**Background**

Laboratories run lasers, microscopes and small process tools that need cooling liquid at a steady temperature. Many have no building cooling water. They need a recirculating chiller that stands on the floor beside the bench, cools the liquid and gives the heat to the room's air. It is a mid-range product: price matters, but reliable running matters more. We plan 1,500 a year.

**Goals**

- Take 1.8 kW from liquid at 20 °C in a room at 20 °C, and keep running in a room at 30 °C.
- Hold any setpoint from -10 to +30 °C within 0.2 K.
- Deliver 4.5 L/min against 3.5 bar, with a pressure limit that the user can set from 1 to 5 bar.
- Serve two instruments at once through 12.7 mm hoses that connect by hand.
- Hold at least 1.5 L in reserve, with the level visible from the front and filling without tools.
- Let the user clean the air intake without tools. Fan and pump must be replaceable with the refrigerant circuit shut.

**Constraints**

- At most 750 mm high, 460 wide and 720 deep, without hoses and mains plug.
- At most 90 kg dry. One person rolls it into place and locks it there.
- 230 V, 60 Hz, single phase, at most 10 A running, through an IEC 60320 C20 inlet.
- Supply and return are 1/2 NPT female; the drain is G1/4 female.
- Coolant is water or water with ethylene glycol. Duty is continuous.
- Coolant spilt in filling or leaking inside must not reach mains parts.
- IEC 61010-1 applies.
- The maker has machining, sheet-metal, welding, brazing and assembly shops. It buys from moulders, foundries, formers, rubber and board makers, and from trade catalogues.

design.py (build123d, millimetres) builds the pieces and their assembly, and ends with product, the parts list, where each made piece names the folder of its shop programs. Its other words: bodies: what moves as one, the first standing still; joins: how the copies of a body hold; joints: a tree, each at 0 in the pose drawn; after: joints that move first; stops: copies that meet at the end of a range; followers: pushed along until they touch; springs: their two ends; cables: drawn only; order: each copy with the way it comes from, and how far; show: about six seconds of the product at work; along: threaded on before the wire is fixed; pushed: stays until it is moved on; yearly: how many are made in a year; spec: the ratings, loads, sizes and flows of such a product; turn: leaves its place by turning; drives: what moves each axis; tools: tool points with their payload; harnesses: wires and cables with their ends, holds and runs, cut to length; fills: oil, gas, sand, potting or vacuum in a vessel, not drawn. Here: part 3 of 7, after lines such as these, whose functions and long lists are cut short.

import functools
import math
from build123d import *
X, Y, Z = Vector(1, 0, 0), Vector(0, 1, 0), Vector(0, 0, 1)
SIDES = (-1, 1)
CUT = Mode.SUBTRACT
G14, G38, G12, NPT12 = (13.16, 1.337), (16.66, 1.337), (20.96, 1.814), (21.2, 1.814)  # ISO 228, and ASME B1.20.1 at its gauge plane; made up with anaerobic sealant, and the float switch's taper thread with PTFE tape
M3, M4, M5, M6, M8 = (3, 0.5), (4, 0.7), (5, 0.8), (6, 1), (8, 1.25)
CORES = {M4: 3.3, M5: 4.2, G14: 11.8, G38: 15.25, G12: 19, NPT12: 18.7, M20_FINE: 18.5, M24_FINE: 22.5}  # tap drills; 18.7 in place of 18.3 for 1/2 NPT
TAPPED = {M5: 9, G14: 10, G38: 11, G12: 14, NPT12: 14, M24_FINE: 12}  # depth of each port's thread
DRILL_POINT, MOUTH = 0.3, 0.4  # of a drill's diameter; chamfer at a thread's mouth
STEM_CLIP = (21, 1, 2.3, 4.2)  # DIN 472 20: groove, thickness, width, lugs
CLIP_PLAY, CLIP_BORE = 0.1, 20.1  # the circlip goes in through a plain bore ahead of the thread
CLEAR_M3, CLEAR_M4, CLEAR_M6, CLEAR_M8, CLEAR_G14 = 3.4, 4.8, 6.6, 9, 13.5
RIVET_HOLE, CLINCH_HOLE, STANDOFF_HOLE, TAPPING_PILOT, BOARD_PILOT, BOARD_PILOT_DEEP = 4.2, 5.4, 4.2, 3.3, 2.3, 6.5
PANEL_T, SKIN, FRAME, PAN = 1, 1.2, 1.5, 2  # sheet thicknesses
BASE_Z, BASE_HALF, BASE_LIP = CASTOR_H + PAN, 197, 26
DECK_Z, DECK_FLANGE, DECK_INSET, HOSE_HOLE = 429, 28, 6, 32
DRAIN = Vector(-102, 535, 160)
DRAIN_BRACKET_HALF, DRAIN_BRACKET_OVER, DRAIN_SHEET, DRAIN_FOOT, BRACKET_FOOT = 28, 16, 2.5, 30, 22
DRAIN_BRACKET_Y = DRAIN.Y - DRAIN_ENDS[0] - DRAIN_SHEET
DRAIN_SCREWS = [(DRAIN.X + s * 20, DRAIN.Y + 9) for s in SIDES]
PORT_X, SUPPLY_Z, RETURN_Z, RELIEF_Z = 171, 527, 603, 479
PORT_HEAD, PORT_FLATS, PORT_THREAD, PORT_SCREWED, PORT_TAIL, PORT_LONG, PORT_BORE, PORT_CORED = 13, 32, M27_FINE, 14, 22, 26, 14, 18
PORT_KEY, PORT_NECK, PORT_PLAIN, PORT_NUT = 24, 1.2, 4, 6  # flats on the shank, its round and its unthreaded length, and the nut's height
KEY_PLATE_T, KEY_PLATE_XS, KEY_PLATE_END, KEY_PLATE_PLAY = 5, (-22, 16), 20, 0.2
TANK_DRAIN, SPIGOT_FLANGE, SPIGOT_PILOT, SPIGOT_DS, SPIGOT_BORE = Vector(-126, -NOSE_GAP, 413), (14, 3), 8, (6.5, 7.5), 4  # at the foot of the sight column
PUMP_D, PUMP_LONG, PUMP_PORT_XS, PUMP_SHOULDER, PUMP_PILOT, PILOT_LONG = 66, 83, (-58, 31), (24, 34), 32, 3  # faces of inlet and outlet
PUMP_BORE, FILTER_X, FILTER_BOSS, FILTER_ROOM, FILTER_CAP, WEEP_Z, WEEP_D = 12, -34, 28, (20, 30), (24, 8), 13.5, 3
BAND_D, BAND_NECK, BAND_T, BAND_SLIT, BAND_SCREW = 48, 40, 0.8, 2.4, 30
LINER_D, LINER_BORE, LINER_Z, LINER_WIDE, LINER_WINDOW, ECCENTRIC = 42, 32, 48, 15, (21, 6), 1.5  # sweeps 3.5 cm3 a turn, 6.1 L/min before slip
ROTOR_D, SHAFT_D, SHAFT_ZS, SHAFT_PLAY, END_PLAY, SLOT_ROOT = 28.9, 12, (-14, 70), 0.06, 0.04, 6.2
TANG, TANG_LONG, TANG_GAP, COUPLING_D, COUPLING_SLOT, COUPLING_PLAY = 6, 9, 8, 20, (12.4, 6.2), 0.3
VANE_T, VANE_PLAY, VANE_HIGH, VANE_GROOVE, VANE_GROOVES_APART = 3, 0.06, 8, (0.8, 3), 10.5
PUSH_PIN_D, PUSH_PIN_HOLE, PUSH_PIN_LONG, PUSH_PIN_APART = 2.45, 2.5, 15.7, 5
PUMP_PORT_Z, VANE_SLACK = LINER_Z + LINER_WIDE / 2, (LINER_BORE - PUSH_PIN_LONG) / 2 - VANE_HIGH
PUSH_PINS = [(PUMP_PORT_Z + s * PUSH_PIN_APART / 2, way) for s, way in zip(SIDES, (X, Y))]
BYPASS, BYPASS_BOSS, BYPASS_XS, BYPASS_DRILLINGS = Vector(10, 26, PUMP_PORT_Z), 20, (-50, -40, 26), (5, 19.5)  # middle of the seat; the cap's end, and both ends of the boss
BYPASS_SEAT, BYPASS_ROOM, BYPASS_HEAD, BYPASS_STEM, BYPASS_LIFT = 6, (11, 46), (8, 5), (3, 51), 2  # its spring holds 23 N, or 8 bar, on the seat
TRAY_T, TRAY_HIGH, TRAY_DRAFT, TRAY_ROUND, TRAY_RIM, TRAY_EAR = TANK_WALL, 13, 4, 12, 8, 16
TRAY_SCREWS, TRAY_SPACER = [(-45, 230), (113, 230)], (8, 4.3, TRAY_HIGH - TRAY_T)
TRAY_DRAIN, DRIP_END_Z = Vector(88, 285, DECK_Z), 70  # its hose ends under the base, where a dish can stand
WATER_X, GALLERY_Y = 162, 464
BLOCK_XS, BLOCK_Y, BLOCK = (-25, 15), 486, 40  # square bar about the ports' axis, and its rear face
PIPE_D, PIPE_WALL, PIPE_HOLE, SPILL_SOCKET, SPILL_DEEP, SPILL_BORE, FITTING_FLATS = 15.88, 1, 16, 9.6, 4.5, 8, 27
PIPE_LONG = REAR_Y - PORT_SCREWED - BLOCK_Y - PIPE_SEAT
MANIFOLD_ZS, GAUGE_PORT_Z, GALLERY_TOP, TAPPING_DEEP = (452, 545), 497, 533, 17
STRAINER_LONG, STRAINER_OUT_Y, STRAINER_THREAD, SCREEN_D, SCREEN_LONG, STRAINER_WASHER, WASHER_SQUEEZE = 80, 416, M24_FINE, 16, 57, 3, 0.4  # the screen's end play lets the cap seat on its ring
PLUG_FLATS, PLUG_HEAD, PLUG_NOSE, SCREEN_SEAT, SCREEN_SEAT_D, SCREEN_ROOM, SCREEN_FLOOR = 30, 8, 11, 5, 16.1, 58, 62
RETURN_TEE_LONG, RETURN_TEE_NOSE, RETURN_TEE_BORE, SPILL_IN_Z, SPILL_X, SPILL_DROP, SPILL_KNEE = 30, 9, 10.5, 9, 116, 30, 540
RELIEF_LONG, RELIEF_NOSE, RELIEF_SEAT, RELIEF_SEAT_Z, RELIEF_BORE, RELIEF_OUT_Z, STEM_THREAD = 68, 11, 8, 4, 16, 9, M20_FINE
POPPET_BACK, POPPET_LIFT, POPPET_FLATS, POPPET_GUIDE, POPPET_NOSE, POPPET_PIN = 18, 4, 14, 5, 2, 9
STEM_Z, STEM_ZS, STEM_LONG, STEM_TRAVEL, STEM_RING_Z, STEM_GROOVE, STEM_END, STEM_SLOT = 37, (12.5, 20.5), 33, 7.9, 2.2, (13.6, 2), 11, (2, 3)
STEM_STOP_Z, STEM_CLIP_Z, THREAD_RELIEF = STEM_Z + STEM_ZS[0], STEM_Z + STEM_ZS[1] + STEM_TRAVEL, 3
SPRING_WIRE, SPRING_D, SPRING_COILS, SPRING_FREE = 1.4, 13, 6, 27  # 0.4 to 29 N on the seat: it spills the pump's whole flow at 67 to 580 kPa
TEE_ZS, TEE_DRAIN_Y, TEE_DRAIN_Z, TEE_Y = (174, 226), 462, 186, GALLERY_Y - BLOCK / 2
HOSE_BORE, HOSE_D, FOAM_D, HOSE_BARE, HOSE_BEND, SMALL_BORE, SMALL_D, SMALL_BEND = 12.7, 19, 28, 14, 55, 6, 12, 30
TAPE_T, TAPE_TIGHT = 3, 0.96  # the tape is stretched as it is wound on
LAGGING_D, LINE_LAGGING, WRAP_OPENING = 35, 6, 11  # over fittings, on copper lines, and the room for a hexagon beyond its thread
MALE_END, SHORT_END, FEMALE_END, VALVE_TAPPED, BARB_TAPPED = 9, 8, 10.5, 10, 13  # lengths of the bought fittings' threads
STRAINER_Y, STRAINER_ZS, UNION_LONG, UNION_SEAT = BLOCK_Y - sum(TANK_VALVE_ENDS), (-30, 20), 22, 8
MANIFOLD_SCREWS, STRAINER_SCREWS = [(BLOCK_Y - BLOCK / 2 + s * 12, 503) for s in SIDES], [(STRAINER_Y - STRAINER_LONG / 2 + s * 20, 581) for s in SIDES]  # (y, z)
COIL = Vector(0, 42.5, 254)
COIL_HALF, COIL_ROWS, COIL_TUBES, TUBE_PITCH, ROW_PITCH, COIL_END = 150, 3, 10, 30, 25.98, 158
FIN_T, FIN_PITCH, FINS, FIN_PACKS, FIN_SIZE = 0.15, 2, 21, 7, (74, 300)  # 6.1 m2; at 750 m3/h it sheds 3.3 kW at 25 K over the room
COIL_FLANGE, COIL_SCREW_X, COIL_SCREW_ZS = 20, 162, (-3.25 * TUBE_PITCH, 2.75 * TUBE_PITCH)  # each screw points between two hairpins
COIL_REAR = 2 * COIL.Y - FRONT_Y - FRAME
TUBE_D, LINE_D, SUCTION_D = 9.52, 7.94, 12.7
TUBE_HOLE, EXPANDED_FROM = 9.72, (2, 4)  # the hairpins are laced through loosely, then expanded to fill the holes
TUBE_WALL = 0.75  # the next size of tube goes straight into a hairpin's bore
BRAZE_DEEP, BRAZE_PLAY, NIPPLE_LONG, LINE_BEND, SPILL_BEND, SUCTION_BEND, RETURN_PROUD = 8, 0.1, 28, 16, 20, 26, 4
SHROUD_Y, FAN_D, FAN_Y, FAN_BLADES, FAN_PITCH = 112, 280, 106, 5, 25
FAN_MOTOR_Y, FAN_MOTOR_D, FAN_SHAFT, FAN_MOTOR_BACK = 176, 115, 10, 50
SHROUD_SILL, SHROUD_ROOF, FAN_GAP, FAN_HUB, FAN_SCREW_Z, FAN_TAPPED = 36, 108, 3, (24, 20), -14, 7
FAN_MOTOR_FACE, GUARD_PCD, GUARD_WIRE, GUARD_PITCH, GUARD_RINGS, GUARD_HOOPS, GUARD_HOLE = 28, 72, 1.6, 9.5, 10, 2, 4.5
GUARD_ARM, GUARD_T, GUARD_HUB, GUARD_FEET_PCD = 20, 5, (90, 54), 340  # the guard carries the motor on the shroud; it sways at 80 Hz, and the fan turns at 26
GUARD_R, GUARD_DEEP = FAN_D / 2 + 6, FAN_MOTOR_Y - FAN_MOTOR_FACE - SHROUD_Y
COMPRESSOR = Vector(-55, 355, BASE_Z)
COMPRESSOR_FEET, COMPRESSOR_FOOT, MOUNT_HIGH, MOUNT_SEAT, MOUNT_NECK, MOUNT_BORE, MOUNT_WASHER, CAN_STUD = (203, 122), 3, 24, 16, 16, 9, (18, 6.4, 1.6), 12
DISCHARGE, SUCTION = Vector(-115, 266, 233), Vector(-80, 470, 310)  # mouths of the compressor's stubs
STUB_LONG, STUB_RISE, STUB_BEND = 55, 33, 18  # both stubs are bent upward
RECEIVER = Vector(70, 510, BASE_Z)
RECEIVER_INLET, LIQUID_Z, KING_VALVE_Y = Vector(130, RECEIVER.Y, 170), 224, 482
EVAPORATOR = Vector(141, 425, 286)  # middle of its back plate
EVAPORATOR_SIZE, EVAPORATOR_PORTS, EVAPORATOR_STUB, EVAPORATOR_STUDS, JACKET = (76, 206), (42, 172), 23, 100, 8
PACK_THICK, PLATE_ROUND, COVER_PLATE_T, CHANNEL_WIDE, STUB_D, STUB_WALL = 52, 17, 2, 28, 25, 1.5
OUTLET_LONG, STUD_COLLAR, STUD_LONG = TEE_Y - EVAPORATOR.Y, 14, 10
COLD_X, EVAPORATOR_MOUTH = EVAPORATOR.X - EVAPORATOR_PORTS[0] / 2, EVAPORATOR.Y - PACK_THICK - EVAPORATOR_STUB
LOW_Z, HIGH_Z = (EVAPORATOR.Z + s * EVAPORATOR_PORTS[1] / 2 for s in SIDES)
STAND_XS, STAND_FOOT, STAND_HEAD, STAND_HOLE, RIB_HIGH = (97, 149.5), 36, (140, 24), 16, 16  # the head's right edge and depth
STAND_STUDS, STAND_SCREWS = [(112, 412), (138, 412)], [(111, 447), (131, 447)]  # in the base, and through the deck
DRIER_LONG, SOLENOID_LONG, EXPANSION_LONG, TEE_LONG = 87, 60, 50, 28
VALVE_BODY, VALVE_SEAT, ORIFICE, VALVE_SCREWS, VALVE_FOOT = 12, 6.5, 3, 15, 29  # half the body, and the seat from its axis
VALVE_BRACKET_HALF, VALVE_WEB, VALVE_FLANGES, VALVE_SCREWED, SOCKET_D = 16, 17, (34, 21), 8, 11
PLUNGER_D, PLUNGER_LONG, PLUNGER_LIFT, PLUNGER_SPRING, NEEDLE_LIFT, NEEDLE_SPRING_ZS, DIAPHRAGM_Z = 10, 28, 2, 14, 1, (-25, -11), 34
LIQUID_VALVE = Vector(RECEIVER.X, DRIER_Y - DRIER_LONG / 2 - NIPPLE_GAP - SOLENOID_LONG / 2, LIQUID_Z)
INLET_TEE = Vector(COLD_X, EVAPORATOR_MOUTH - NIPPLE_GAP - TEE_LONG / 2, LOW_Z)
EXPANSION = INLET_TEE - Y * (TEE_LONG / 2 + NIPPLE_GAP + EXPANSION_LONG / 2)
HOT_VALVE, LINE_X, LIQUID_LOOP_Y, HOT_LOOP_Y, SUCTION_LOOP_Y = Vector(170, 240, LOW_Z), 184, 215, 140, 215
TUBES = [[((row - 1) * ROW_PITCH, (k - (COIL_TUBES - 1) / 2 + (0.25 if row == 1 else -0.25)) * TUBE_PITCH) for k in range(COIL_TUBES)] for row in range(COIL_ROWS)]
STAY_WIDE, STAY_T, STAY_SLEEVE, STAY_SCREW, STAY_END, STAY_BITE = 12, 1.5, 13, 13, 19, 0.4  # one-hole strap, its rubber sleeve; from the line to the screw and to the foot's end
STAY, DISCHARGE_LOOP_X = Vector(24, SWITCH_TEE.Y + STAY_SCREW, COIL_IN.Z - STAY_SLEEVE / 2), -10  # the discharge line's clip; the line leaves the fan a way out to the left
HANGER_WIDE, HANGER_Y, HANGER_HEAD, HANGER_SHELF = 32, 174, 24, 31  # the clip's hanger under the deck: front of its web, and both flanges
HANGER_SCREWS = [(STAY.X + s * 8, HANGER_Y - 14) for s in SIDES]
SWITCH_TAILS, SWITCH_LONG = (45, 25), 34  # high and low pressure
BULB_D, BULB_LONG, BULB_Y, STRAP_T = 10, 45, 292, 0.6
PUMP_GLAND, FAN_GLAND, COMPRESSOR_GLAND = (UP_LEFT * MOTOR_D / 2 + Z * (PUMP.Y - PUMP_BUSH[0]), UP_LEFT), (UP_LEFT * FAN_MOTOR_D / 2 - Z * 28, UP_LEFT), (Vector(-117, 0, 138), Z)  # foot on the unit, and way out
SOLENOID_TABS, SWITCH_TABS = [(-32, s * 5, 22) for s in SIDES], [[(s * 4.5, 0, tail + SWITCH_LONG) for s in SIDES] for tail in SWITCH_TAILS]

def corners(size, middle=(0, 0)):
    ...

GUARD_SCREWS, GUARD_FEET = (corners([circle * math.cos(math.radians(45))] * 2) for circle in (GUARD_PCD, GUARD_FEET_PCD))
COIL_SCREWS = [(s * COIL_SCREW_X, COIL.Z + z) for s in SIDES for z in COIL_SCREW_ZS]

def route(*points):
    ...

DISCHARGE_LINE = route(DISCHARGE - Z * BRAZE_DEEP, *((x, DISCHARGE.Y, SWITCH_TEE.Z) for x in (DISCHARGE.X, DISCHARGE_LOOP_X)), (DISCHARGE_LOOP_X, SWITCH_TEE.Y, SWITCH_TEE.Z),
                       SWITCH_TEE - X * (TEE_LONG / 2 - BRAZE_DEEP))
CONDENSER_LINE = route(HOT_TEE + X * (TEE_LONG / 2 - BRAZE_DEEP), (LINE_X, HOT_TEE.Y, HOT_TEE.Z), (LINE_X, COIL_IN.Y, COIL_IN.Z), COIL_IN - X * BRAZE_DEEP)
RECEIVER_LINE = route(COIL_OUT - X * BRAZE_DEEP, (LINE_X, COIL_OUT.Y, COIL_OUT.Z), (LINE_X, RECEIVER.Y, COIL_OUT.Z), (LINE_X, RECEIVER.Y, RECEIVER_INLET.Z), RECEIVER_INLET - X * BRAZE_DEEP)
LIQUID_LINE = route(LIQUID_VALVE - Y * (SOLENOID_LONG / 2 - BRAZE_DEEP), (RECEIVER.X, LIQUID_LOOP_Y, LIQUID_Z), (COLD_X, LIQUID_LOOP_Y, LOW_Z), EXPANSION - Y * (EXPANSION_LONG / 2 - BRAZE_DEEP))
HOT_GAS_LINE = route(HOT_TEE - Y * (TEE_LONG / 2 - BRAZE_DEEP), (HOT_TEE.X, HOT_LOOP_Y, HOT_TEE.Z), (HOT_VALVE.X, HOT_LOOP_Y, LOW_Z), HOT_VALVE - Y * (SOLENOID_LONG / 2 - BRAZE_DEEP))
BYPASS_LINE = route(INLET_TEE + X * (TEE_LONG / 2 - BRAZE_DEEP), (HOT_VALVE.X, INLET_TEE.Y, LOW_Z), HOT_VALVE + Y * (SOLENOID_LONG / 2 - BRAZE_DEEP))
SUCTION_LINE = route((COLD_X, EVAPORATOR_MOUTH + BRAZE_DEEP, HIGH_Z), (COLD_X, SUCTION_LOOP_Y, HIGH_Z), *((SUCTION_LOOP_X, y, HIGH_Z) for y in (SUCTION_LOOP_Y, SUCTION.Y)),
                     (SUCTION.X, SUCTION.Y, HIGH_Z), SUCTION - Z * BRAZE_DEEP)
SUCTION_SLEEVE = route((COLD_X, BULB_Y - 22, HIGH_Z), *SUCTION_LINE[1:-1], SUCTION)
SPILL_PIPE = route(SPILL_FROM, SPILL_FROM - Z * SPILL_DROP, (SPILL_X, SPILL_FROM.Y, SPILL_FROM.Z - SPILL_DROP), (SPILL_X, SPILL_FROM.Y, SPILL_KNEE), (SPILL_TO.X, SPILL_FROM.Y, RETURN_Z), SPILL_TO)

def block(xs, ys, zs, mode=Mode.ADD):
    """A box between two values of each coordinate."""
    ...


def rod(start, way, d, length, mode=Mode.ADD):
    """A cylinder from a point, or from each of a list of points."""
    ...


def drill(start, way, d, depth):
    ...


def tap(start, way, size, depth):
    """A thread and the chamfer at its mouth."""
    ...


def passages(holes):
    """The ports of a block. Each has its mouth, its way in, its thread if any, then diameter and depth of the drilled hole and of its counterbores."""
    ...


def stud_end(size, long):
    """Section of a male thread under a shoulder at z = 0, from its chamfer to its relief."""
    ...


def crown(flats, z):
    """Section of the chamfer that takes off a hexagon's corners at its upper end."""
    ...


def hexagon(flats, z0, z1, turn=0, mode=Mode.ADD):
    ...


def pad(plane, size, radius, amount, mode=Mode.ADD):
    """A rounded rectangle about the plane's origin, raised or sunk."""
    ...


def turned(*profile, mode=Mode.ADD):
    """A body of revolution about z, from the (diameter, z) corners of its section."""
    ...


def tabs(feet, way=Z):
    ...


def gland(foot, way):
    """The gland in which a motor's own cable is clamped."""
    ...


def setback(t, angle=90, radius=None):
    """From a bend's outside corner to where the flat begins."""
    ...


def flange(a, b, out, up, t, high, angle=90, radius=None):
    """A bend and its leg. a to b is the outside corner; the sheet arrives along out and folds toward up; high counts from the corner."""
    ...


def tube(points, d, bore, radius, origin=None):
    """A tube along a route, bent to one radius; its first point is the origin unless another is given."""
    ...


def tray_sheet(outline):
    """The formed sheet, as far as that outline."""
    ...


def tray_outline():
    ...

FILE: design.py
def make_drip_tray():
    blank = tray_sheet(tray_outline())
    with BuildPart() as tray:
        add(blank)
        drill((TRAY_DRAIN.X, TRAY_DRAIN.Y, 0), Z, SPIGOT_PILOT, TRAY_T)
        drill([(x, y, TRAY_HIGH) for x, y in TRAY_SCREWS], -Z, CLEAR_M4, TRAY_T)
    return tray.part


# ---- Ports, strainer, manifold and relief valve
GALLERY = Vector(WATER_X - PORT_X, GALLERY_Y - BLOCK_Y, MANIFOLD_ZS[0] - SUPPLY_Z)
BLOCK_SCREW_HOLE = -X, M5, (CORES[M5], TAPPED[M5] + 3)
MANIFOLD_HOLES = [(GALLERY, Z, G38, (CORES[G38], GALLERY_TOP - MANIFOLD_ZS[0])),  # from the evaporator
                  (Z * (RELIEF_Z - SUPPLY_Z), -Y, G12, (CORES[G12], 25)),  # relief valve
                  (Vector(), -Y, G38, (CORES[G38], 24)),  # supply port
                  (Y * -BLOCK, Y, G14, (CORES[G14], TAPPING_DEEP)),  # temperature sensor
                  (Vector(GALLERY.X, -BLOCK, GAUGE_PORT_Z - SUPPLY_Z), Y, G14, (CORES[G14], TAPPING_DEEP)),  # gauge
                  *((Vector(BLOCK_XS[1], y - BLOCK_Y, z - SUPPLY_Z), *BLOCK_SCREW_HOLE) for y, z in MANIFOLD_SCREWS)]
STRAINER_HOLES = [(Y * -STRAINER_LONG, Y, STRAINER_THREAD, (PORT_BORE, SCREEN_ROOM), (CORES[STRAINER_THREAD], SCREEN_ROOM), (SCREEN_SEAT_D, SCREEN_FLOOR)),  # screen
                  (Vector(), -Y, G38, (PORT_BORE, STRAINER_LONG - SCREEN_ROOM), (CORES[G38], TAPPED[G38] + 3)),  # return valve
                  (Vector(BLOCK_XS[0], STRAINER_OUT_Y - STRAINER_Y), X, G38, (CORES[G38], 22)),  # flow switch
                  *((Vector(BLOCK_XS[1], y - STRAINER_Y, z - RETURN_Z), *BLOCK_SCREW_HOLE) for y, z in STRAINER_SCREWS)]
RETURN_TEE_HOLES = [(Vector(0, -FITTING_FLATS / 2, SPILL_IN_Z), Y, G14, (CORES[G14], FITTING_FLATS / 2))]  # spill
DRAIN_TEE_HOLES = [(Z * (TEE_ZS[1] - LOW_Z), -Z, G38, (CORES[G38], 43)),  # to the manifold
                   (Y * (TEE_Y - GALLERY_Y), Y, G38, (12, 20), (CORES[G38], 14)),  # evaporator
                   (Vector(-BLOCK / 2, TEE_DRAIN_Y - GALLERY_Y, TEE_DRAIN_Z - LOW_Z), X, G14, (CORES[G14], 18))]  # to the drain


def turned_port():  # takes a male 1/2 NPT; cut as the standard's straight coupling thread, 1/2-14 NPSC
    with BuildPart() as port:
        hexagon(PORT_FLATS, -PORT_LONG, PORT_HEAD)
        turned((0, -PORT_LONG), (PORT_TAIL - 1, -PORT_LONG), (PORT_TAIL, 0.5 - PORT_LONG), (PORT_TAIL, -PORT_SCREWED), *stud_end(PORT_THREAD, PORT_SCREWED)[:2], (PORT_THREAD[0], 0),
               (1.2 * PORT_FLATS, 0), *crown(PORT_FLATS, PORT_HEAD), (0, PORT_HEAD), mode=Mode.INTERSECT)
        passages([(Z * PORT_HEAD, -Z, NPT12, (CORES[NPT12], PORT_CORED)),
                  (Z * -PORT_LONG, Z, None, (PORT_BORE, PORT_LONG + PORT_HEAD - PORT_CORED), (PIPE_HOLE, PORT_LONG - PORT_SCREWED))])
    return port.part


def make_port():
    blank = turned_port()
    with BuildPart() as port:
        add(blank)
        for s in SIDES:
            block((-PORT_KEY, PORT_KEY), (s * PORT_KEY / 2, s * PORT_KEY), (-PORT_LONG, -PORT_NECK), CUT)
    return port.part


def make_key_plate():  # sits on the flats of both ports, so that neither can turn
    apart, (left, right) = RETURN_Z - SUPPLY_Z, KEY_PLATE_XS
    with BuildPart() as plate:
        pad(Plane(X * (left + right) / 2), (right - left, apart + 2 * KEY_PLATE_END), 8, KEY_PLATE_T)
        with BuildSketch(*[Plane(Y * s * apart / 2) for s in SIDES]):
            Circle(PORT_THREAD[0] / 2 + KEY_PLATE_PLAY)
            Rectangle(PORT_KEY + KEY_PLATE_PLAY, PORT_FLATS, mode=Mode.INTERSECT)
        extrude(amount=KEY_PLATE_T, mode=CUT)
    return plate.part


def make_port_pipe():
    return ring(PIPE_D, PIPE_D - 2 * PIPE_WALL, PIPE_LONG)


def make_strainer_body():
    with BuildPart() as body:
        block(BLOCK_XS, (-STRAINER_LONG, 0), STRAINER_ZS)
        passages(STRAINER_HOLES)
    return body.part


def make_strainer_cap():
    with BuildPart() as cap:
        hexagon(PLUG_FLATS, -PLUG_NOSE, PLUG_HEAD)
        turned((0, -PLUG_NOSE), *stud_end(STRAINER_THREAD, PLUG_NOSE), (1.2 * PLUG_FLATS, 0), *crown(PLUG_FLATS, PLUG_HEAD), (0, PLUG_HEAD), mode=Mode.INTERSECT)
        drill(Z * -PLUG_NOSE, Z, SCREEN_SEAT_D, SCREEN_SEAT)
    return cap.part


def make_supply_manifold():
    with BuildPart() as body:
        block(BLOCK_XS, (-BLOCK, 0), [z - SUPPLY_Z for z in MANIFOLD_ZS])
        passages(MANIFOLD_HOLES)
    return body.part


def hexagon_fitting(size, nose, long):
    """Hexagon bar with a male thread below it."""
    hexagon(FITTING_FLATS, -nose, long)
    turned((0, -nose), *stud_end(size, nose), (1.2 * FITTING_FLATS, 0), *crown(FITTING_FLATS, long), (0, long), mode=Mode.INTERSECT)


def turned_return_tee():
    with BuildPart() as tee:
        hexagon_fitting(G38, RETURN_TEE_NOSE, RETURN_TEE_LONG)
        drill(Z * -RETURN_TEE_NOSE, Z, RETURN_TEE_BORE, RETURN_TEE_LONG)
        passages([(Z * RETURN_TEE_LONG, -Z, G38, (CORES[G38], TAPPED[G38] + 3))])
    return tee.part


def make_return_tee():  # the spill joins behind the flow switch, which so sees only what has passed the load
    blank = turned_return_tee()
    with BuildPart() as tee:
        add(blank)
        passages(RETURN_TEE_HOLES)
    return tee.part


def make_relief_body():
    d, run_out = STEM_THREAD[0], STEM_STOP_Z + THREAD_RELIEF
    with BuildPart() as body:
        hexagon_fitting(G12, RELIEF_NOSE, RELIEF_LONG)
        for hole in ((SPILL_SOCKET, SPILL_DEEP), (SPILL_BORE, FITTING_FLATS / 2)):
            drill((0, -FITTING_FLATS / 2, RELIEF_OUT_Z), Y, *hole)
        turned((0, -RELIEF_NOSE), (RELIEF_SEAT, -RELIEF_NOSE), (RELIEF_SEAT, RELIEF_SEAT_Z), (RELIEF_BORE - 0.2, RELIEF_SEAT_Z), (RELIEF_BORE - 0.2, RELIEF_SEAT_Z + 0.6),
               (RELIEF_BORE, RELIEF_SEAT_Z + 0.6), (RELIEF_BORE, STEM_STOP_Z - 1.5), (RELIEF_BORE + 1, STEM_STOP_Z), (d + 0.4, STEM_STOP_Z), (d + 0.4, run_out), (d, run_out),
               (d, STEM_CLIP_Z), (CLIP_BORE, STEM_CLIP_Z), (CLIP_BORE, RELIEF_LONG - MOUTH), (CLIP_BORE + 2 * MOUTH, RELIEF_LONG), (0, RELIEF_LONG), mode=CUT)
        drill(Z * STEM_CLIP_Z, Z, STEM_CLIP[0], STEM_CLIP[1] + CLIP_PLAY)
    return body.part


def make_poppet():  # its hexagon's corners guide it, and the flats vent the spring's room
    back, guide, tip = POPPET_BACK - RELIEF_SEAT_Z, RELIEF_BORE - 0.1, STEM_Z - RELIEF_SEAT_Z - POPPET_LIFT
    with BuildPart() as poppet:
        hexagon(POPPET_FLATS, -POPPET_NOSE, tip)
        turned((0, -POPPET_NOSE), (RELIEF_SEAT - 2 * POPPET_NOSE, -POPPET_NOSE), (RELIEF_SEAT + 2, 1), (RELIEF_SEAT + 2, back - POPPET_GUIDE), (guide - 1, back - POPPET_GUIDE),
               (guide, back - POPPET_GUIDE + 0.5), (guide, back), (POPPET_PIN, back), (POPPET_PIN, tip - 1), (POPPET_PIN - 2, tip), (0, tip), mode=Mode.INTERSECT)
    return poppet.part


def turned_relief_stem():
    land, d, (start, end) = RELIEF_BORE - 0.1, STEM_THREAD[0], STEM_ZS
    near, far = (STEM_RING_Z + s * STEM_GROOVE[1] / 2 for s in SIDES)
    with BuildPart() as stem:
        turned((0, 0), (land - 0.6, 0), (land, 0.3), (land, near), (STEM_GROOVE[0], near), (STEM_GROOVE[0], far), (land, far), (land, start),
               (d - 2, start), (d, start + 1), (d, end - 1), (d - 2, end), (STEM_END, end), (STEM_END, STEM_LONG - 0.5), (STEM_END - 1, STEM_LONG), (0, STEM_LONG))
    return stem.part


def make_relief_stem():
    blank, (wide, deep) = turned_relief_stem(), STEM_SLOT
    with BuildPart() as stem:
        add(blank)
        block((-wide / 2, wide / 2), (-RELIEF_BORE, RELIEF_BORE), (STEM_LONG - deep, STEM_LONG), CUT)
    return stem.part


def make_relief_spring():
    return ring(SPRING_D, SPRING_D - 2 * SPRING_WIRE, STEM_Z - POPPET_BACK)


def make_drain_tee():
    with BuildPart() as tee:
        block((-BLOCK / 2, BLOCK / 2), (-BLOCK / 2, BLOCK / 2), [z - LOW_Z for z in TEE_ZS])
        passages(DRAIN_TEE_HOLES)
    return tee.part


def make_drain_bracket():
    half, high = DRAIN_BRACKET_HALF, DRAIN.Z - BASE_Z
    with BuildPart() as bracket:
        block((-half, half), (0, DRAIN_SHEET), (setback(DRAIN_SHEET), high + DRAIN_BRACKET_OVER))
        flange(X * -half, X * half, -Z, Y, DRAIN_SHEET, DRAIN_FOOT)
        drill(Z * high, Y, CLEAR_G14, DRAIN_SHEET)
        drill([(x - DRAIN.X, y - DRAIN_BRACKET_Y, 0) for x, y in DRAIN_SCREWS], Z, CLEAR_M4, DRAIN_SHEET)
    return bracket.part

def copper(points, d=LINE_D, radius=LINE_BEND):
    with BuildPart() as line:
        tube(points, d, d - 2 * TUBE_WALL, radius)
    return line.part


def make_spill_pipe():
    return copper(SPILL_PIPE, TUBE_D, SPILL_BEND)


# ---- Condenser, fan housing and refrigerant lines
def make_fin_pack():  # a handful of single fins that stand on each other's collars, as one piece
    holes, long = [(u, v, 0) for row in TUBES for u, v in row], FINS * FIN_PITCH
    with BuildPart() as pack:
        with Locations(*[(0, 0, k * FIN_PITCH) for k in range(FINS)]):
            Box(*FIN_SIZE, FIN_T, align=(Align.CENTER, Align.CENTER, Align.MIN))
        rod(holes, Z, TUBE_HOLE + 2 * FIN_T, long)  # collars
        drill(holes, Z, TUBE_HOLE, long)
    return pack.part


def u_tube(d, leg):
    half = TUBE_PITCH / 2
    with BuildPart() as bend:
        with BuildLine() as path:
            Line((-half, 0, leg), (-half, 0, 0))
            ThreePointArc((-half, 0, 0), (0, 0, -half), (half, 0, 0))
            Line((half, 0, 0), (half, 0, leg))
        with BuildSketch(Plane((-half, 0, leg))):
            Circle(d / 2)
            Circle(d / 2 - TUBE_WALL, mode=CUT)
        sweep(path=path.wire())
    return bend.part


def bent_hairpin():
    return u_tube(TUBE_D, 2 * COIL_END)


def make_hairpin():  # as the expander's rods leave it
    (start, full), bore, end = EXPANDED_FROM, TUBE_D - 2 * TUBE_WALL, 2 * COIL_END
    wide, bend = math.sqrt(TUBE_HOLE ** 2 - TUBE_D ** 2 + bore ** 2), u_tube(TUBE_D, start)
    with BuildPart() as leg:
        turned((bore, start), (TUBE_D, start), (TUBE_HOLE, full), (TUBE_HOLE, end), (wide, end), (wide, full))
    with BuildPart() as hairpin:
        add(bend)
        with GridLocations(TUBE_PITCH, 0, 2, 1):
            add(leg.part)
    return hairpin.part


def make_return_bend():
    return u_tube(LINE_D, BRAZE_DEEP + RETURN_PROUD)


def make_end_plate():
    deep, high = COIL_REAR - COIL.Y, COIL.Z - BASE_Z
    with BuildPart() as plate:
        block((0, FRAME), (setback(FRAME) - deep, deep - setback(FRAME)), (-high, high))
        for s in SIDES:
            flange((0, s * deep, -high), (0, s * deep, high), Y * s, X, FRAME, COIL_FLANGE)
            drill([(COIL_SCREW_X - COIL_HALF, s * deep, z) for z in COIL_SCREW_ZS], Y * -s, TAPPING_PILOT, FRAME)
        drill([(0, u, v) for row in TUBES for u, v in row], X, TUBE_HOLE, FRAME)
    return plate.part


def make_shroud():
    half, back, foot = COIL_HALF + SKIN, setback(SKIN), COIL_REAR - SHROUD_Y
    edge = half - 2 * back
    with BuildPart() as shroud:
        block((back - half, half - back), (-SKIN, 0), (back - half, half - back))
        for s, reach in zip(SIDES, (SHROUD_SILL, SHROUD_ROOF)):  # the upper flange roofs the fins
            flange((-edge, 0, s * half), (edge, 0, s * half), Z * s, -Y, SKIN, reach)
            flange((s * half, 0, -edge), (s * half, 0, edge), X * s, -Y, SKIN, -foot - back)
            flange((s * COIL_HALF, foot, -edge), (s * COIL_HALF, foot, edge), -Y, X * s, SKIN, COIL_FLANGE)
        drill([(x, foot, z - COIL.Z) for x, z in COIL_SCREWS], Y, CLEAR_M4, SKIN)
        drill((0, 0, 0), -Y, FAN_D + 2 * FAN_GAP, SKIN)
        drill([(u, 0, v) for u, v in GUARD_FEET], -Y, CLINCH_HOLE, SKIN)
    return shroud.part


def make_line_hanger():  # about the clip's screw
    half, web, top, back = HANGER_WIDE / 2, HANGER_Y - STAY.Y, DECK_Z - PAN - STAY.Z, setback(PAN)
    with BuildPart() as hanger:
        block((-half, half), (web, web + PAN), (back - PAN, top - back))
        flange((-half, web + PAN, top), (half, web + PAN, top), Z, -Y, PAN, HANGER_HEAD)
        flange((-half, web, -PAN), (half, web, -PAN), -Z, Y, PAN, HANGER_SHELF)
        drill([(0, 0, 0)] + [(x - STAY.X, y - STAY.Y, top) for x, y in HANGER_SCREWS], -Z, TAPPING_PILOT, PAN)
    return hanger.part


def make_evaporator_stand():  # a ribbed post from base to deck
    (left, right), (foot, top), back = (x - EVAPORATOR.X for x in STAND_XS), (z - EVAPORATOR.Z for z in (BASE_Z, DECK_Z - PAN)), setback(PAN)
    with BuildPart() as stand:
        block((left + back, right), (0, PAN), (foot + back, top - back))
        flange((left + back + 1, PAN, foot), (right, PAN, foot), -Z, -Y, PAN, STAND_FOOT)
        flange((left + back + 1, 0, top), (STAND_HEAD[0] - EVAPORATOR.X, 0, top), Z, Y, PAN, STAND_HEAD[1])
        flange((left, 0, foot + 2 * back), (left, 0, top - 2 * back), -X, Y, PAN, RIB_HIGH)
        drill([(0, 0, s * EVAPORATOR_STUDS / 2) for s in SIDES], Y, CLEAR_M6, PAN)
        drill((COLD_X - EVAPORATOR.X, 0, HIGH_Z - EVAPORATOR.Z), Y, STAND_HOLE, PAN)
        for holes, z, way, d in ((STAND_STUDS, foot, Z, CLEAR_M6), (STAND_SCREWS, top, -Z, TAPPING_PILOT)):
            drill([(x - EVAPORATOR.X, y - EVAPORATOR.Y - JACKET, z) for x, y in holes], way, d, PAN)
    return stand.part


def valve_bracket(valve):
    top, back, half, web = valve.Z - VALVE_BODY - BASE_Z, setback(FRAME), VALVE_BRACKET_HALF, VALVE_WEB
    with BuildPart() as bracket:
        block((-half, half), (web, web + FRAME), (back, top - back))
        flange((-half, web + FRAME, top), (half, web + FRAME, top), Z, -Y, FRAME, VALVE_FLANGES[0])
        flange((-half, web, 0), (half, web, 0), -Z, Y, FRAME, VALVE_FLANGES[1])
        drill([(0, s * VALVE_SCREWS / 2, top) for s in SIDES] + [(s * VALVE_SCREWS / 2, VALVE_FOOT, FRAME) for s in SIDES], -Z, CLEAR_M4, FRAME)
    return bracket.part


def make_liquid_valve_bracket():
    return valve_bracket(LIQUID_VALVE)


def make_hot_gas_valve_bracket():
    return valve_bracket(HOT_VALVE)


def make_nipple():
    return ring(LINE_D, LINE_D - 2 * TUBE_WALL, NIPPLE_LONG)


def make_discharge_line():
    return copper(DISCHARGE_LINE)


def make_condenser_line():
    return copper(CONDENSER_LINE)


def make_receiver_line():
    return copper(RECEIVER_LINE)


def make_liquid_line():
    return copper(LIQUID_LINE)


def make_hot_gas_line():
    return copper(HOT_GAS_LINE)


def make_bypass_line():
    return copper(BYPASS_LINE)


def make_suction_line():
    return copper(SUCTION_LINE, SUCTION_D, SUCTION_BEND)


# ---- Bought: refrigeration
def socket(mouth, way, deep, d=LINE_D):
    """A brazing socket and the passage behind it."""
    drill(mouth, way, d + BRAZE_PLAY, BRAZE_DEEP)
    drill(mouth, way, d - 2 * TUBE_WALL, deep)


# The evaporator's own y points up, and z from its back plate to its front
LIQUID_PORT, SUCTION_PORT, OUTLET_PORT, INLET_PORT = corners(EVAPORATOR_PORTS)
PLATE_STUDS = [(0, s * EVAPORATOR_STUDS / 2, 0) for s in SIDES]
BRAZING_STUBS = [(Vector(*LIQUID_PORT, PACK_THICK), Z, LINE_D), (Vector(*SUCTION_PORT, PACK_THICK), Z, SUCTION_D), (Vector(SUCTION_PORT), -Z, LINE_D)]  # the last takes the low-pressure switch


def plate_pack(mode):
    """The evaporator's outer form."""
    pad(Plane.XY, EVAPORATOR_SIZE, PLATE_ROUND, PACK_THICK, mode)
    for foot, way, d in BRAZING_STUBS:
        rod(foot, way, d + 2 * STUB_WALL, EVAPORATOR_STUB, mode)
    rod((*INLET_PORT, PACK_THICK), Z, STUB_D, EVAPORATOR_STUB, mode)
    rod(OUTLET_PORT, -Z, STUB_D, OUTLET_LONG, mode)
    rod(PLATE_STUDS, -Z, STUD_COLLAR, JACKET, mode)  # the collars keep the stand off the foam


def make_evaporator():
    inlet = Vector(*INLET_PORT, PACK_THICK + EVAPORATOR_STUB)
    with BuildPart() as unit:
        plate_pack(Mode.ADD)
        rod(OUTLET_PORT, -Z, G38[0], OUTLET_LONG + MALE_END)
        rod(PLATE_STUDS, -Z, M6[0], JACKET + STUD_LONG)
        with BuildSketch(Plane.XY.offset(COVER_PLATE_T)):
            with GridLocations(EVAPORATOR_PORTS[0], 0, 2, 1):
                SlotCenterToCenter(EVAPORATOR_PORTS[1], CHANNEL_WIDE, rotation=90)
        extrude(amount=PACK_THICK - 2 * COVER_PLATE_T, mode=CUT)
        for foot, way, d in BRAZING_STUBS:
            socket(foot + way * EVAPORATOR_STUB, -way, EVAPORATOR_STUB + COVER_PLATE_T, d)
        passages([(inlet, -Z, G38, (CORES[G38], EVAPORATOR_STUB + COVER_PLATE_T))])
        drill((*OUTLET_PORT, COVER_PLATE_T), -Z, RETURN_TEE_BORE, COVER_PLATE_T + OUTLET_LONG + MALE_END)
    return unit.part


def make_compressor():
    with BuildPart() as unit:
        with BuildSketch(Plane.XY.offset(MOUNT_SEAT + 1)):
            SlotOverall(200, 172)
        extrude(amount=255)
        fillet(unit.edges().group_by(Axis.Z)[-1], 70)
        fillet(unit.edges().group_by(Axis.Z)[0], 40)
        with BuildSketch(Plane.XY.offset(150)):  # welded seam of the two shells
            SlotOverall(206, 178)
        extrude(amount=12)
        pad(Plane.XY.offset(MOUNT_SEAT), [size + 32 for size in COMPRESSOR_FEET], 16, COMPRESSOR_FOOT)
        drill([(x, y, MOUNT_SEAT) for x, y in corners(COMPRESSOR_FEET)], Z, MOUNT_NECK, COMPRESSOR_FOOT)
        pad(Plane((-85, 0, 100), Y, -X), (70, 76), 8, 45)  # terminal cover
        gland(*COMPRESSOR_GLAND)
        for d, mouth in ((LINE_D, DISCHARGE), (SUCTION_D, SUCTION)):
            knee = mouth - Z * STUB_RISE
            tube([mouth, knee, knee + Y * math.copysign(STUB_LONG, COMPRESSOR.Y - mouth.Y)], d + 2 * STUB_WALL, d - 2 * TUBE_WALL, STUB_BEND, COMPRESSOR)
            drill(mouth - COMPRESSOR, -Z, d + BRAZE_PLAY, BRAZE_DEEP)
        rod((30, 70, 180), Y, LINE_D, 45)  # process tube and its service port
        rod((30, 105, 180), Y, 12, 16)
    return unit.part


def make_compressor_mount():
    head = MOUNT_SEAT + COMPRESSOR_FOOT
    with BuildPart() as mount:
        turned((MOUNT_BORE, 0), (32, 0), (28, MOUNT_SEAT), (MOUNT_NECK, MOUNT_SEAT), (MOUNT_NECK, head), (21, head), (18, MOUNT_HIGH), (MOUNT_BORE, MOUNT_HIGH))
    return mount.part


def make_receiver():
    valve, inlet = LIQUID_Z - BASE_Z, RECEIVER_INLET - RECEIVER
    outlet = Vector(0, KING_VALVE_Y - RECEIVER.Y, valve)
    with BuildPart() as unit:
        turned((0, -CAN_STUD), (M8[0], -CAN_STUD), (M8[0], 0), (52, 0), (76, 12), (76, 96), (52, 108), (0, 108))
        block((-10, 10), (-10, 10), (108, valve + 10))  # service valve, its stem cap and its port
        rod((0, 0, valve), X, 15, 42)
        rod((0, 0, valve), Z, 11, 26)
        rod(outlet, Y, SOCKET_D, 20)
        rod(inlet, -X, SOCKET_D, 26)
        turned((0, 3), (50, 3), (72, 14), (72, 94), (50, 105), (10, 105), (10, 12), (0, 12), mode=CUT)  # leaves the dip tube
        drill((0, 0, 10), Z, 7, valve - 6)
        socket(outlet, Y, -outlet.Y)
        socket(inlet, -X, 30)
    return unit.part


def make_drier():
    half = DRIER_LONG / 2
    with BuildPart() as unit:
        turned(*[(d, s * (half - back)) for s in SIDES for d, back in ((0, 0), (SOCKET_D, 0), (SOCKET_D, 12), (42, 21))[::-s]])
        for s in SIDES:
            socket(Z * s * half, Z * -s, half)
    return unit.part


def inline_body(long, side):
    """A valve's forged body. The flow runs along x into a room below (-1) or above (1) the seat, and on through the orifice."""
    half, way, bore = long / 2, Z * side, LINE_D - 2 * TUBE_WALL
    block((-14, 14), (-VALVE_BODY, VALVE_BODY), (-VALVE_BODY, VALVE_BODY))
    rod(X * -half, X, SOCKET_D, long)
    socket(X * -half, X, half - 4.5)
    socket(X * half, -X, half + 2)
    turned(*[(d, side * (VALVE_SEAT + z)) for d, z in ((0, 0), (4, 0), (5, -1), (20, -1), (20, 3), (0, 3))], mode=CUT)
    drill(X * -7, way, bore - 2, VALVE_SEAT)
    drill((0, 0, 0), way, ORIFICE, VALVE_SEAT)


def make_solenoid_valve():
    with BuildPart() as unit:
        inline_body(SOLENOID_LONG, 1)
        rod(Z * VALVE_BODY, Z, 12, 46)  # armature tube and fixed core
        drill(Z * VALVE_SEAT, Z, PLUNGER_D, PLUNGER_LONG + PLUNGER_LIFT)
        drill([(0, s * VALVE_SCREWS / 2, -VALVE_BODY) for s in SIDES], Z, M4[0], VALVE_SCREWED)
    return unit.part


def make_valve_plunger():
    with BuildPart() as plunger:
        rod((0, 0, 0), Z, PLUNGER_D - 0.1, PLUNGER_LONG)
        chamfer(plunger.edges().sort_by(Axis.Z)[0], 2)
        drill(Z * PLUNGER_LONG, -Z, 5, PLUNGER_SPRING - PLUNGER_LIFT)
        block((2, PLUNGER_D), (-0.6, 0.6), (1, PLUNGER_LONG), CUT)  # vents the room behind it
    return plunger.part


def make_solenoid_coil():
    with BuildPart() as coil:
        pad(Plane.XY, (40, 32), 6, 40)
        block((-32, -20), (-12, 12), (10, 34))
        tabs(SOLENOID_TABS, -X)
        drill((0, 0, 0), Z, 12, 40)
    return coil.part


def make_expansion_valve():
    with BuildPart() as unit:
        inline_body(EXPANSION_LONG, -1)
        turned((0, VALVE_BODY), (16, VALVE_BODY), (16, 28), (44, 32), (44, 36), (12, 41), (0, 41))  # diaphragm head
        hexagon(16, -28, -VALVE_BODY)  # cap of the superheat screw
        drill(Z * (DIAPHRAGM_Z - NEEDLE_LIFT), Z, 38, 3)
        drill((0, 0, 0), Z, 1.55, DIAPHRAGM_Z)
        drill(Z * -VALVE_SEAT, -Z, 8, -VALVE_SEAT - NEEDLE_SPRING_ZS[0])
    return unit.part


def make_expansion_needle():  # cone, push rod and the diaphragm's plate
    foot = NEEDLE_SPRING_ZS[1]
    with BuildPart() as needle:
        turned((0, foot), (7, foot), (7, -VALVE_SEAT - 2), (ORIFICE - 1.5, 0.75 - VALVE_SEAT), (1.5, DIAPHRAGM_Z), (30, DIAPHRAGM_Z), (30, DIAPHRAGM_Z + 1), (0, DIAPHRAGM_Z + 1))
    return needle.part


def make_sensing_bulb():
    bulb = Vector(-(SUCTION_D + BULB_D) / 2, BULB_Y - EXPANSION.Y, HIGH_Z - LOW_Z)
    with BuildPart() as unit:
        tube(route((0, 0, 41), (0, 0, 70), (bulb.X, bulb.Y - 14, 110), bulb - Y * 14, bulb), 2, 0, 8, Vector())
        rod(bulb, Y, BULB_D, BULB_LONG)
    return unit.part


def line_and_bulb(grow, z0, z1, mode):
    with BuildSketch(Plane.XY.offset(z0)) as outline:
        Circle(SUCTION_D / 2 + grow)
        with Locations((-(SUCTION_D + BULB_D) / 4, 0)):
            SlotCenterToCenter((SUCTION_D + BULB_D) / 2, BULB_D + 2 * grow)
    extrude(outline.sketch, z1 - z0, mode=mode)


def make_bulb_strap():
    with BuildPart() as strap:
        for grow, mode in ((STRAP_T, Mode.ADD), (0, CUT)):
            line_and_bulb(grow, -6, 6, mode)
    return strap.part


def make_line_tee():
    half = TEE_LONG / 2
    with BuildPart() as tee:
        rod(X * -half, X, SOCKET_D, TEE_LONG)
        rod((0, 0, 0), Z, 10.4, half)
        for s in SIDES:
            socket(X * s * half, X * -s, half)
        drill(Z * half, -Z, LINE_D + BRAZE_PLAY, BRAZE_DEEP)
        drill(Z * half, -Z, 6, half)
    return tee.part


def pressure_switch(kind):
    tail = SWITCH_TAILS[kind]
    top = tail + SWITCH_LONG
    with BuildPart() as unit:
        turned((4, 0), (LINE_D, 0), (LINE_D, tail), (22, tail + 4), (22, top - 4), (16, top), (0, top), (0, tail), (4, tail))
        tabs(SWITCH_TABS[kind])
    return unit.part


def make_discharge_clip():  # about its screw
    half, line, bore = STAY_WIDE / 2, Vector(STAY_SCREW, -STAY_WIDE / 2, STAY_SLEEVE / 2), STAY_SLEEVE - 2 * STAY_BITE
    with BuildPart() as clip:
        rod(line, Y, bore + 2 * STAY_T, STAY_WIDE)
        block((0, 2 * STAY_SCREW), (-half, half), (-STAY_T, line.Z - STAY_T), CUT)
        block((STAY_SCREW - STAY_END, STAY_SCREW - bore / 2), (-half, half), (0, STAY_T))
        block((STAY_SCREW - bore / 2 - STAY_T, STAY_SCREW - bore / 2), (-half, half), (0, line.Z))
        drill(line, Y, bore, STAY_WIDE)
        drill((0, 0, 0), Z, CLEAR_M4, STAY_T)
    return clip.part


def make_evaporator_wrap():  # over the plates, and on over the stubs
    with BuildPart() as wrap:
        pad(Plane.XY.offset(-JACKET), [size + 2 * JACKET for size in EVAPORATOR_SIZE], PLATE_ROUND + JACKET, PACK_THICK + 2 * JACKET)
        for port, d in ((SUCTION_PORT, FOAM_D), (INLET_PORT, LAGGING_D)):
            rod((*port, PACK_THICK), Z, d, EVAPORATOR_STUB)
        rod(OUTLET_PORT, -Z, LAGGING_D, OUTLET_LONG - TAPE_T)
        block([x + 1 - EVAPORATOR.X for x in STAND_XS], (-EVAPORATOR_SIZE[1], 0), (-JACKET - PAN, -JACKET), CUT)
        plate_pack(CUT)
    return wrap.part


def make_expansion_wrap():  # round the valve's body, and on over the tee to the evaporator
    half = VALVE_BODY + LINE_LAGGING
    with BuildPart() as wrap:
        block((-14, 14 + LINE_LAGGING), (-half, half), (-half, half))
        fillet(wrap.edges().filter_by(Axis.X), LINE_LAGGING)
        rod((0, 0, 0), X, SOCKET_D + 2 * LINE_LAGGING, EVAPORATOR.Y - PACK_THICK - JACKET - EXPANSION.Y)
        block((-14, 14), (-VALVE_BODY, VALVE_BODY), (-VALVE_BODY, VALVE_BODY), CUT)
        drill((0, 0, 0), X, SOCKET_D, EVAPORATOR.Y - EXPANSION.Y)
        drill(X * (INLET_TEE.Y - EXPANSION.Y), -Y, SOCKET_D + 1, half)
        drill(Z * -half, Z, 19, 2 * half)
    return wrap.part


def make_suction_wrap():
    with BuildPart() as wrap:
        tube(SUCTION_SLEEVE, SUCTION_D + 2 * LINE_LAGGING, SUCTION_D, SUCTION_BEND)
    return wrap.part


def make_bulb_wrap():  # from the line's sleeve to the evaporator's; it keeps the room's air off the bulb
    half, bulb = BULB_LONG / 2, -(SUCTION_D + BULB_D) / 2
    start, end = (y - BULB_Y - half for y in (SUCTION_SLEEVE[0].Y, EVAPORATOR_MOUTH))
    with BuildPart() as wrap:
        for grow, z0, z1, mode in ((5, start, end, Mode.ADD), (0, -half, half, CUT), (STRAP_T, -6, 6, CUT)):
            line_and_bulb(grow, z0, z1, mode)
        drill(Z * start, Z, SUCTION_D, end - start)
        block((bulb - 1, bulb + 1), (-1, LAGGING_D), (-half - 15, -half), CUT)  # the capillary's way out
    return wrap.part


def make_fan_motor():
    rear, front = -FAN_MOTOR_BACK, FAN_MOTOR_FACE
    with BuildPart() as motor:
        turned((0, rear - 6), (30, rear - 6), (30, rear), (FAN_MOTOR_D - 10, rear), (FAN_MOTOR_D, rear + 5), (FAN_MOTOR_D, front - 5), (FAN_MOTOR_D - 10, front), (30, front), (30, front + 6), (0, front + 6))
        drill([(u, v, FAN_MOTOR_FACE) for u, v in GUARD_SCREWS], -Z, M4[0], FAN_TAPPED)
        drill((0, 0, -40), Z, FAN_SHAFT + SHAFT_PLAY, 80)
        gland(*FAN_GLAND)
    return motor.part


def make_fan_shaft():
    with BuildPart() as shaft:
        rod((0, 0, -39.9), Z, FAN_SHAFT, 111.9)
        block((-FAN_SHAFT, FAN_SHAFT), (FAN_SHAFT / 2 - 1, FAN_SHAFT), (48, 72), CUT)
    return shaft.part


def make_fan_guard():  # a basket of wire rings on four arms, from the motor's face to the shroud
    proud, half, back = GUARD_T + 0.3 * GUARD_WIRE, GUARD_ARM / 2, setback(GUARD_T)
    rings = [(GUARD_R - (k + 0.6) * GUARD_PITCH, proud) for k in range(GUARD_RINGS)] + [(GUARD_R, GUARD_DEEP - back - 1 - k * GUARD_PITCH) for k in range(GUARD_HOOPS)]
    rim = GUARD_R + proud
    with BuildPart() as arm:
        block((GUARD_PCD / 2, rim - back), (-half, half), (0, GUARD_T))
        flange((rim, -half, 0), (rim, half, 0), X, Z, GUARD_T, GUARD_DEEP - back)
        flange((rim - GUARD_T, -half, GUARD_DEEP), (rim - GUARD_T, half, GUARD_DEEP), Z, X, GUARD_T, GUARD_FEET_PCD / 2 + half - rim + GUARD_T)
    with BuildPart() as guard:
        with BuildSketch(Plane.XZ):
            with Locations(*rings):
                Circle(GUARD_WIRE / 2)
        revolve(axis=Axis.Z)
        rod((0, 0, 0), Z, GUARD_HUB[0], GUARD_T)
        with PolarLocations(0, 4, 45):
            add(arm.part)
        drill((0, 0, 0), Z, GUARD_HUB[1], GUARD_T)
        drill([(u, v, 0) for u, v in GUARD_SCREWS + GUARD_FEET], Z, GUARD_HOLE, GUARD_DEEP)
    return guard.part


def make_fan():
    hub, long = FAN_HUB
    with BuildPart() as blade:
        with BuildSketch(Plane.XY.rotated((FAN_PITCH, 0, 0))) as outline:
            Polygon((24, -11), (FAN_D / 2 - 3, -46), (FAN_D / 2 - 3, 46), (24, 11), align=None)
            fillet(outline.vertices().group_by(Axis.X)[-1], 16)
        extrude(amount=0.5, both=True)
    with BuildPart() as fan:
        turned((0, -long), (hub, -long), (hub, -1), (70, -1), (70, 1), (0, 1))
        with PolarLocations(0, FAN_BLADES):
            add(blade.part)
        drill(Z * -long, Z, FAN_SHAFT + 0.03, long + 1)
        drill(Z * FAN_SCREW_Z, Y, M5[0], hub / 2)
    return fan.part


# ---- Bought: vane pump and its drive
def filter_boss(grow, mode=Mode.ADD):
    """The housing of the pump's inlet strainer."""
    rod((FILTER_X, 0, PUMP_SHOULDER[1] - grow), Z, FILTER_BOSS + 2 * grow, PUMP_LONG - PUMP_SHOULDER[1] + 2 * grow, mode)
    rod((PUMP_PORT_XS[0], 0, PUMP_PORT_Z), X, STUB_D + 2 * grow, FILTER_X - PUMP_PORT_XS[0], mode)


def bypass_boss(start, grow, mode=Mode.ADD):
    """The housing of the pump's own relief valve, which spills from its outlet to its inlet."""
    rod((start - grow, BYPASS.Y, BYPASS.Z), X, BYPASS_BOSS + 2 * grow, BYPASS_XS[2] - start + 2 * grow, mode)


def make_pump_body():  # housing, cover, carbon liner and plates, bearing and face seal as one piece
    outlet, (room, long), (drilling, apart) = PUMP_PORT_XS[1], FILTER_ROOM, BYPASS_DRILLINGS
    with BuildPart() as body:
        turned((0, -PILOT_LONG), (PUMP_PILOT - 1, -PILOT_LONG), (PUMP_PILOT, 0.5 - PILOT_LONG), (PUMP_PILOT, 0), (BAND_D, 0), (BAND_D, 2.5), (BAND_NECK, 4),
               (BAND_NECK, PUMP_SHOULDER[0]), (PUMP_D, PUMP_SHOULDER[1]), (PUMP_D, PUMP_LONG), (0, PUMP_LONG))
        block((outlet, PUMP_D), (-PUMP_D, PUMP_D), (PUMP_SHOULDER[0], PUMP_LONG), CUT)
        filter_boss(0)
        with BuildSketch(Plane((FILTER_X, 0, PUMP_LONG))):  # the strainer's cap
            RegularPolygon(FILTER_CAP[0] / 2, 6, major_radius=False)
        extrude(amount=FILTER_CAP[1])
        bypass_boss(BYPASS_XS[1], 0)
        with BuildSketch(Plane((BYPASS_XS[0], BYPASS.Y, BYPASS.Z), Y, X)):  # the bypass's cap
            RegularPolygon(BYPASS_BOSS / 2 - 0.2, 6)
        extrude(amount=BYPASS_XS[1] - BYPASS_XS[0])
        drill(BYPASS, -X, *BYPASS_ROOM)
        drill(BYPASS, -X, BYPASS_STEM[0] + 0.1, BYPASS_STEM[1] + BYPASS_LIFT)
        drill(BYPASS, X, BYPASS_SEAT, apart + BYPASS_SEAT / 2 - BYPASS.X)
        drill([(s * apart, 0, PUMP_PORT_Z) for s in SIDES], Y, drilling, BYPASS.Y)
        drill(Z * -PILOT_LONG, Z, SHAFT_D + SHAFT_PLAY, PILOT_LONG + SHAFT_ZS[1] + 1)
        drill(Z * WEEP_Z, -Y, WEEP_D, BAND_NECK)  # what the seal weeps drips out ahead of the bearing
        drill((0, ECCENTRIC, LINER_Z), Z, LINER_BORE, LINER_WIDE)
        with BuildSketch(Plane((0, ECCENTRIC / 2, PUMP_PORT_Z), Y, X)):  # inlet and outlet windows, a vane's pitch apart
            SlotOverall(*LINER_WINDOW)
        extrude(amount=LINER_D / 2, both=True, mode=CUT)
        for x, s in zip(PUMP_PORT_XS, SIDES):
            drill((x, 0, PUMP_PORT_Z), X * -s, PUMP_BORE, abs(x) - LINER_D / 2 + 1)
            tap((x, 0, PUMP_PORT_Z), X * -s, G38, VALVE_TAPPED)
        drill((FILTER_X, 0, PUMP_PORT_Z - long / 2), Z, room, long)
        with Locations((FILTER_X, 0, PUMP_PORT_Z)), GridLocations(0, 2.2, 1, 8):
            Box(0.8, 0.8, long)
    return body.part


def tang(z0, z1):
    for s in SIDES:
        block((-SHAFT_D, SHAFT_D), (s * TANG / 2, s * SHAFT_D), (z0, z1), CUT)


def make_pump_rotor():
    with BuildPart() as rotor:
        rod(Z * SHAFT_ZS[0], Z, SHAFT_D, SHAFT_ZS[1] - SHAFT_ZS[0])
        chamfer(rotor.edges().filter_by(GeomType.CIRCLE), 0.8)
        rod(Z * (LINER_Z + END_PLAY), Z, ROTOR_D, LINER_WIDE - 2 * END_PLAY)
        with Locations((0, 0, LINER_Z)), PolarLocations(SLOT_ROOT, 4):
            Box(ROTOR_D, VANE_T, LINER_WIDE, align=(Align.MIN, Align.CENTER, Align.MIN), mode=CUT)
        for z, way in PUSH_PINS:
            drill(way * -SHAFT_D + Z * z, way, PUSH_PIN_HOLE, 2 * SHAFT_D)
        tang(SHAFT_ZS[0], SHAFT_ZS[0] + TANG_LONG)
    return rotor.part


def make_vane():
    thick, (deep, wide) = VANE_T - VANE_PLAY, VANE_GROOVE
    with BuildPart() as vane:
        with BuildSketch():
            Circle(thick / 2)
            Rectangle(VANE_HIGH - thick / 2, thick, align=(Align.MAX, Align.CENTER))
        extrude(amount=LINER_WIDE / 2 - END_PLAY, both=True)
        with Locations(*[(0, -thick / 2, s * VANE_GROOVES_APART / 2) for s in SIDES]):  # grooves in the leading face let the outlet's pressure under the vane
            Box(2 * VANE_HIGH, 2 * deep, wide, mode=CUT)
    return vane.part


def make_push_pin():
    with BuildPart() as pin:
        Cylinder(PUSH_PIN_D / 2, PUSH_PIN_LONG)
        chamfer(pin.edges().filter_by(GeomType.CIRCLE), 0.2)
    return pin.part
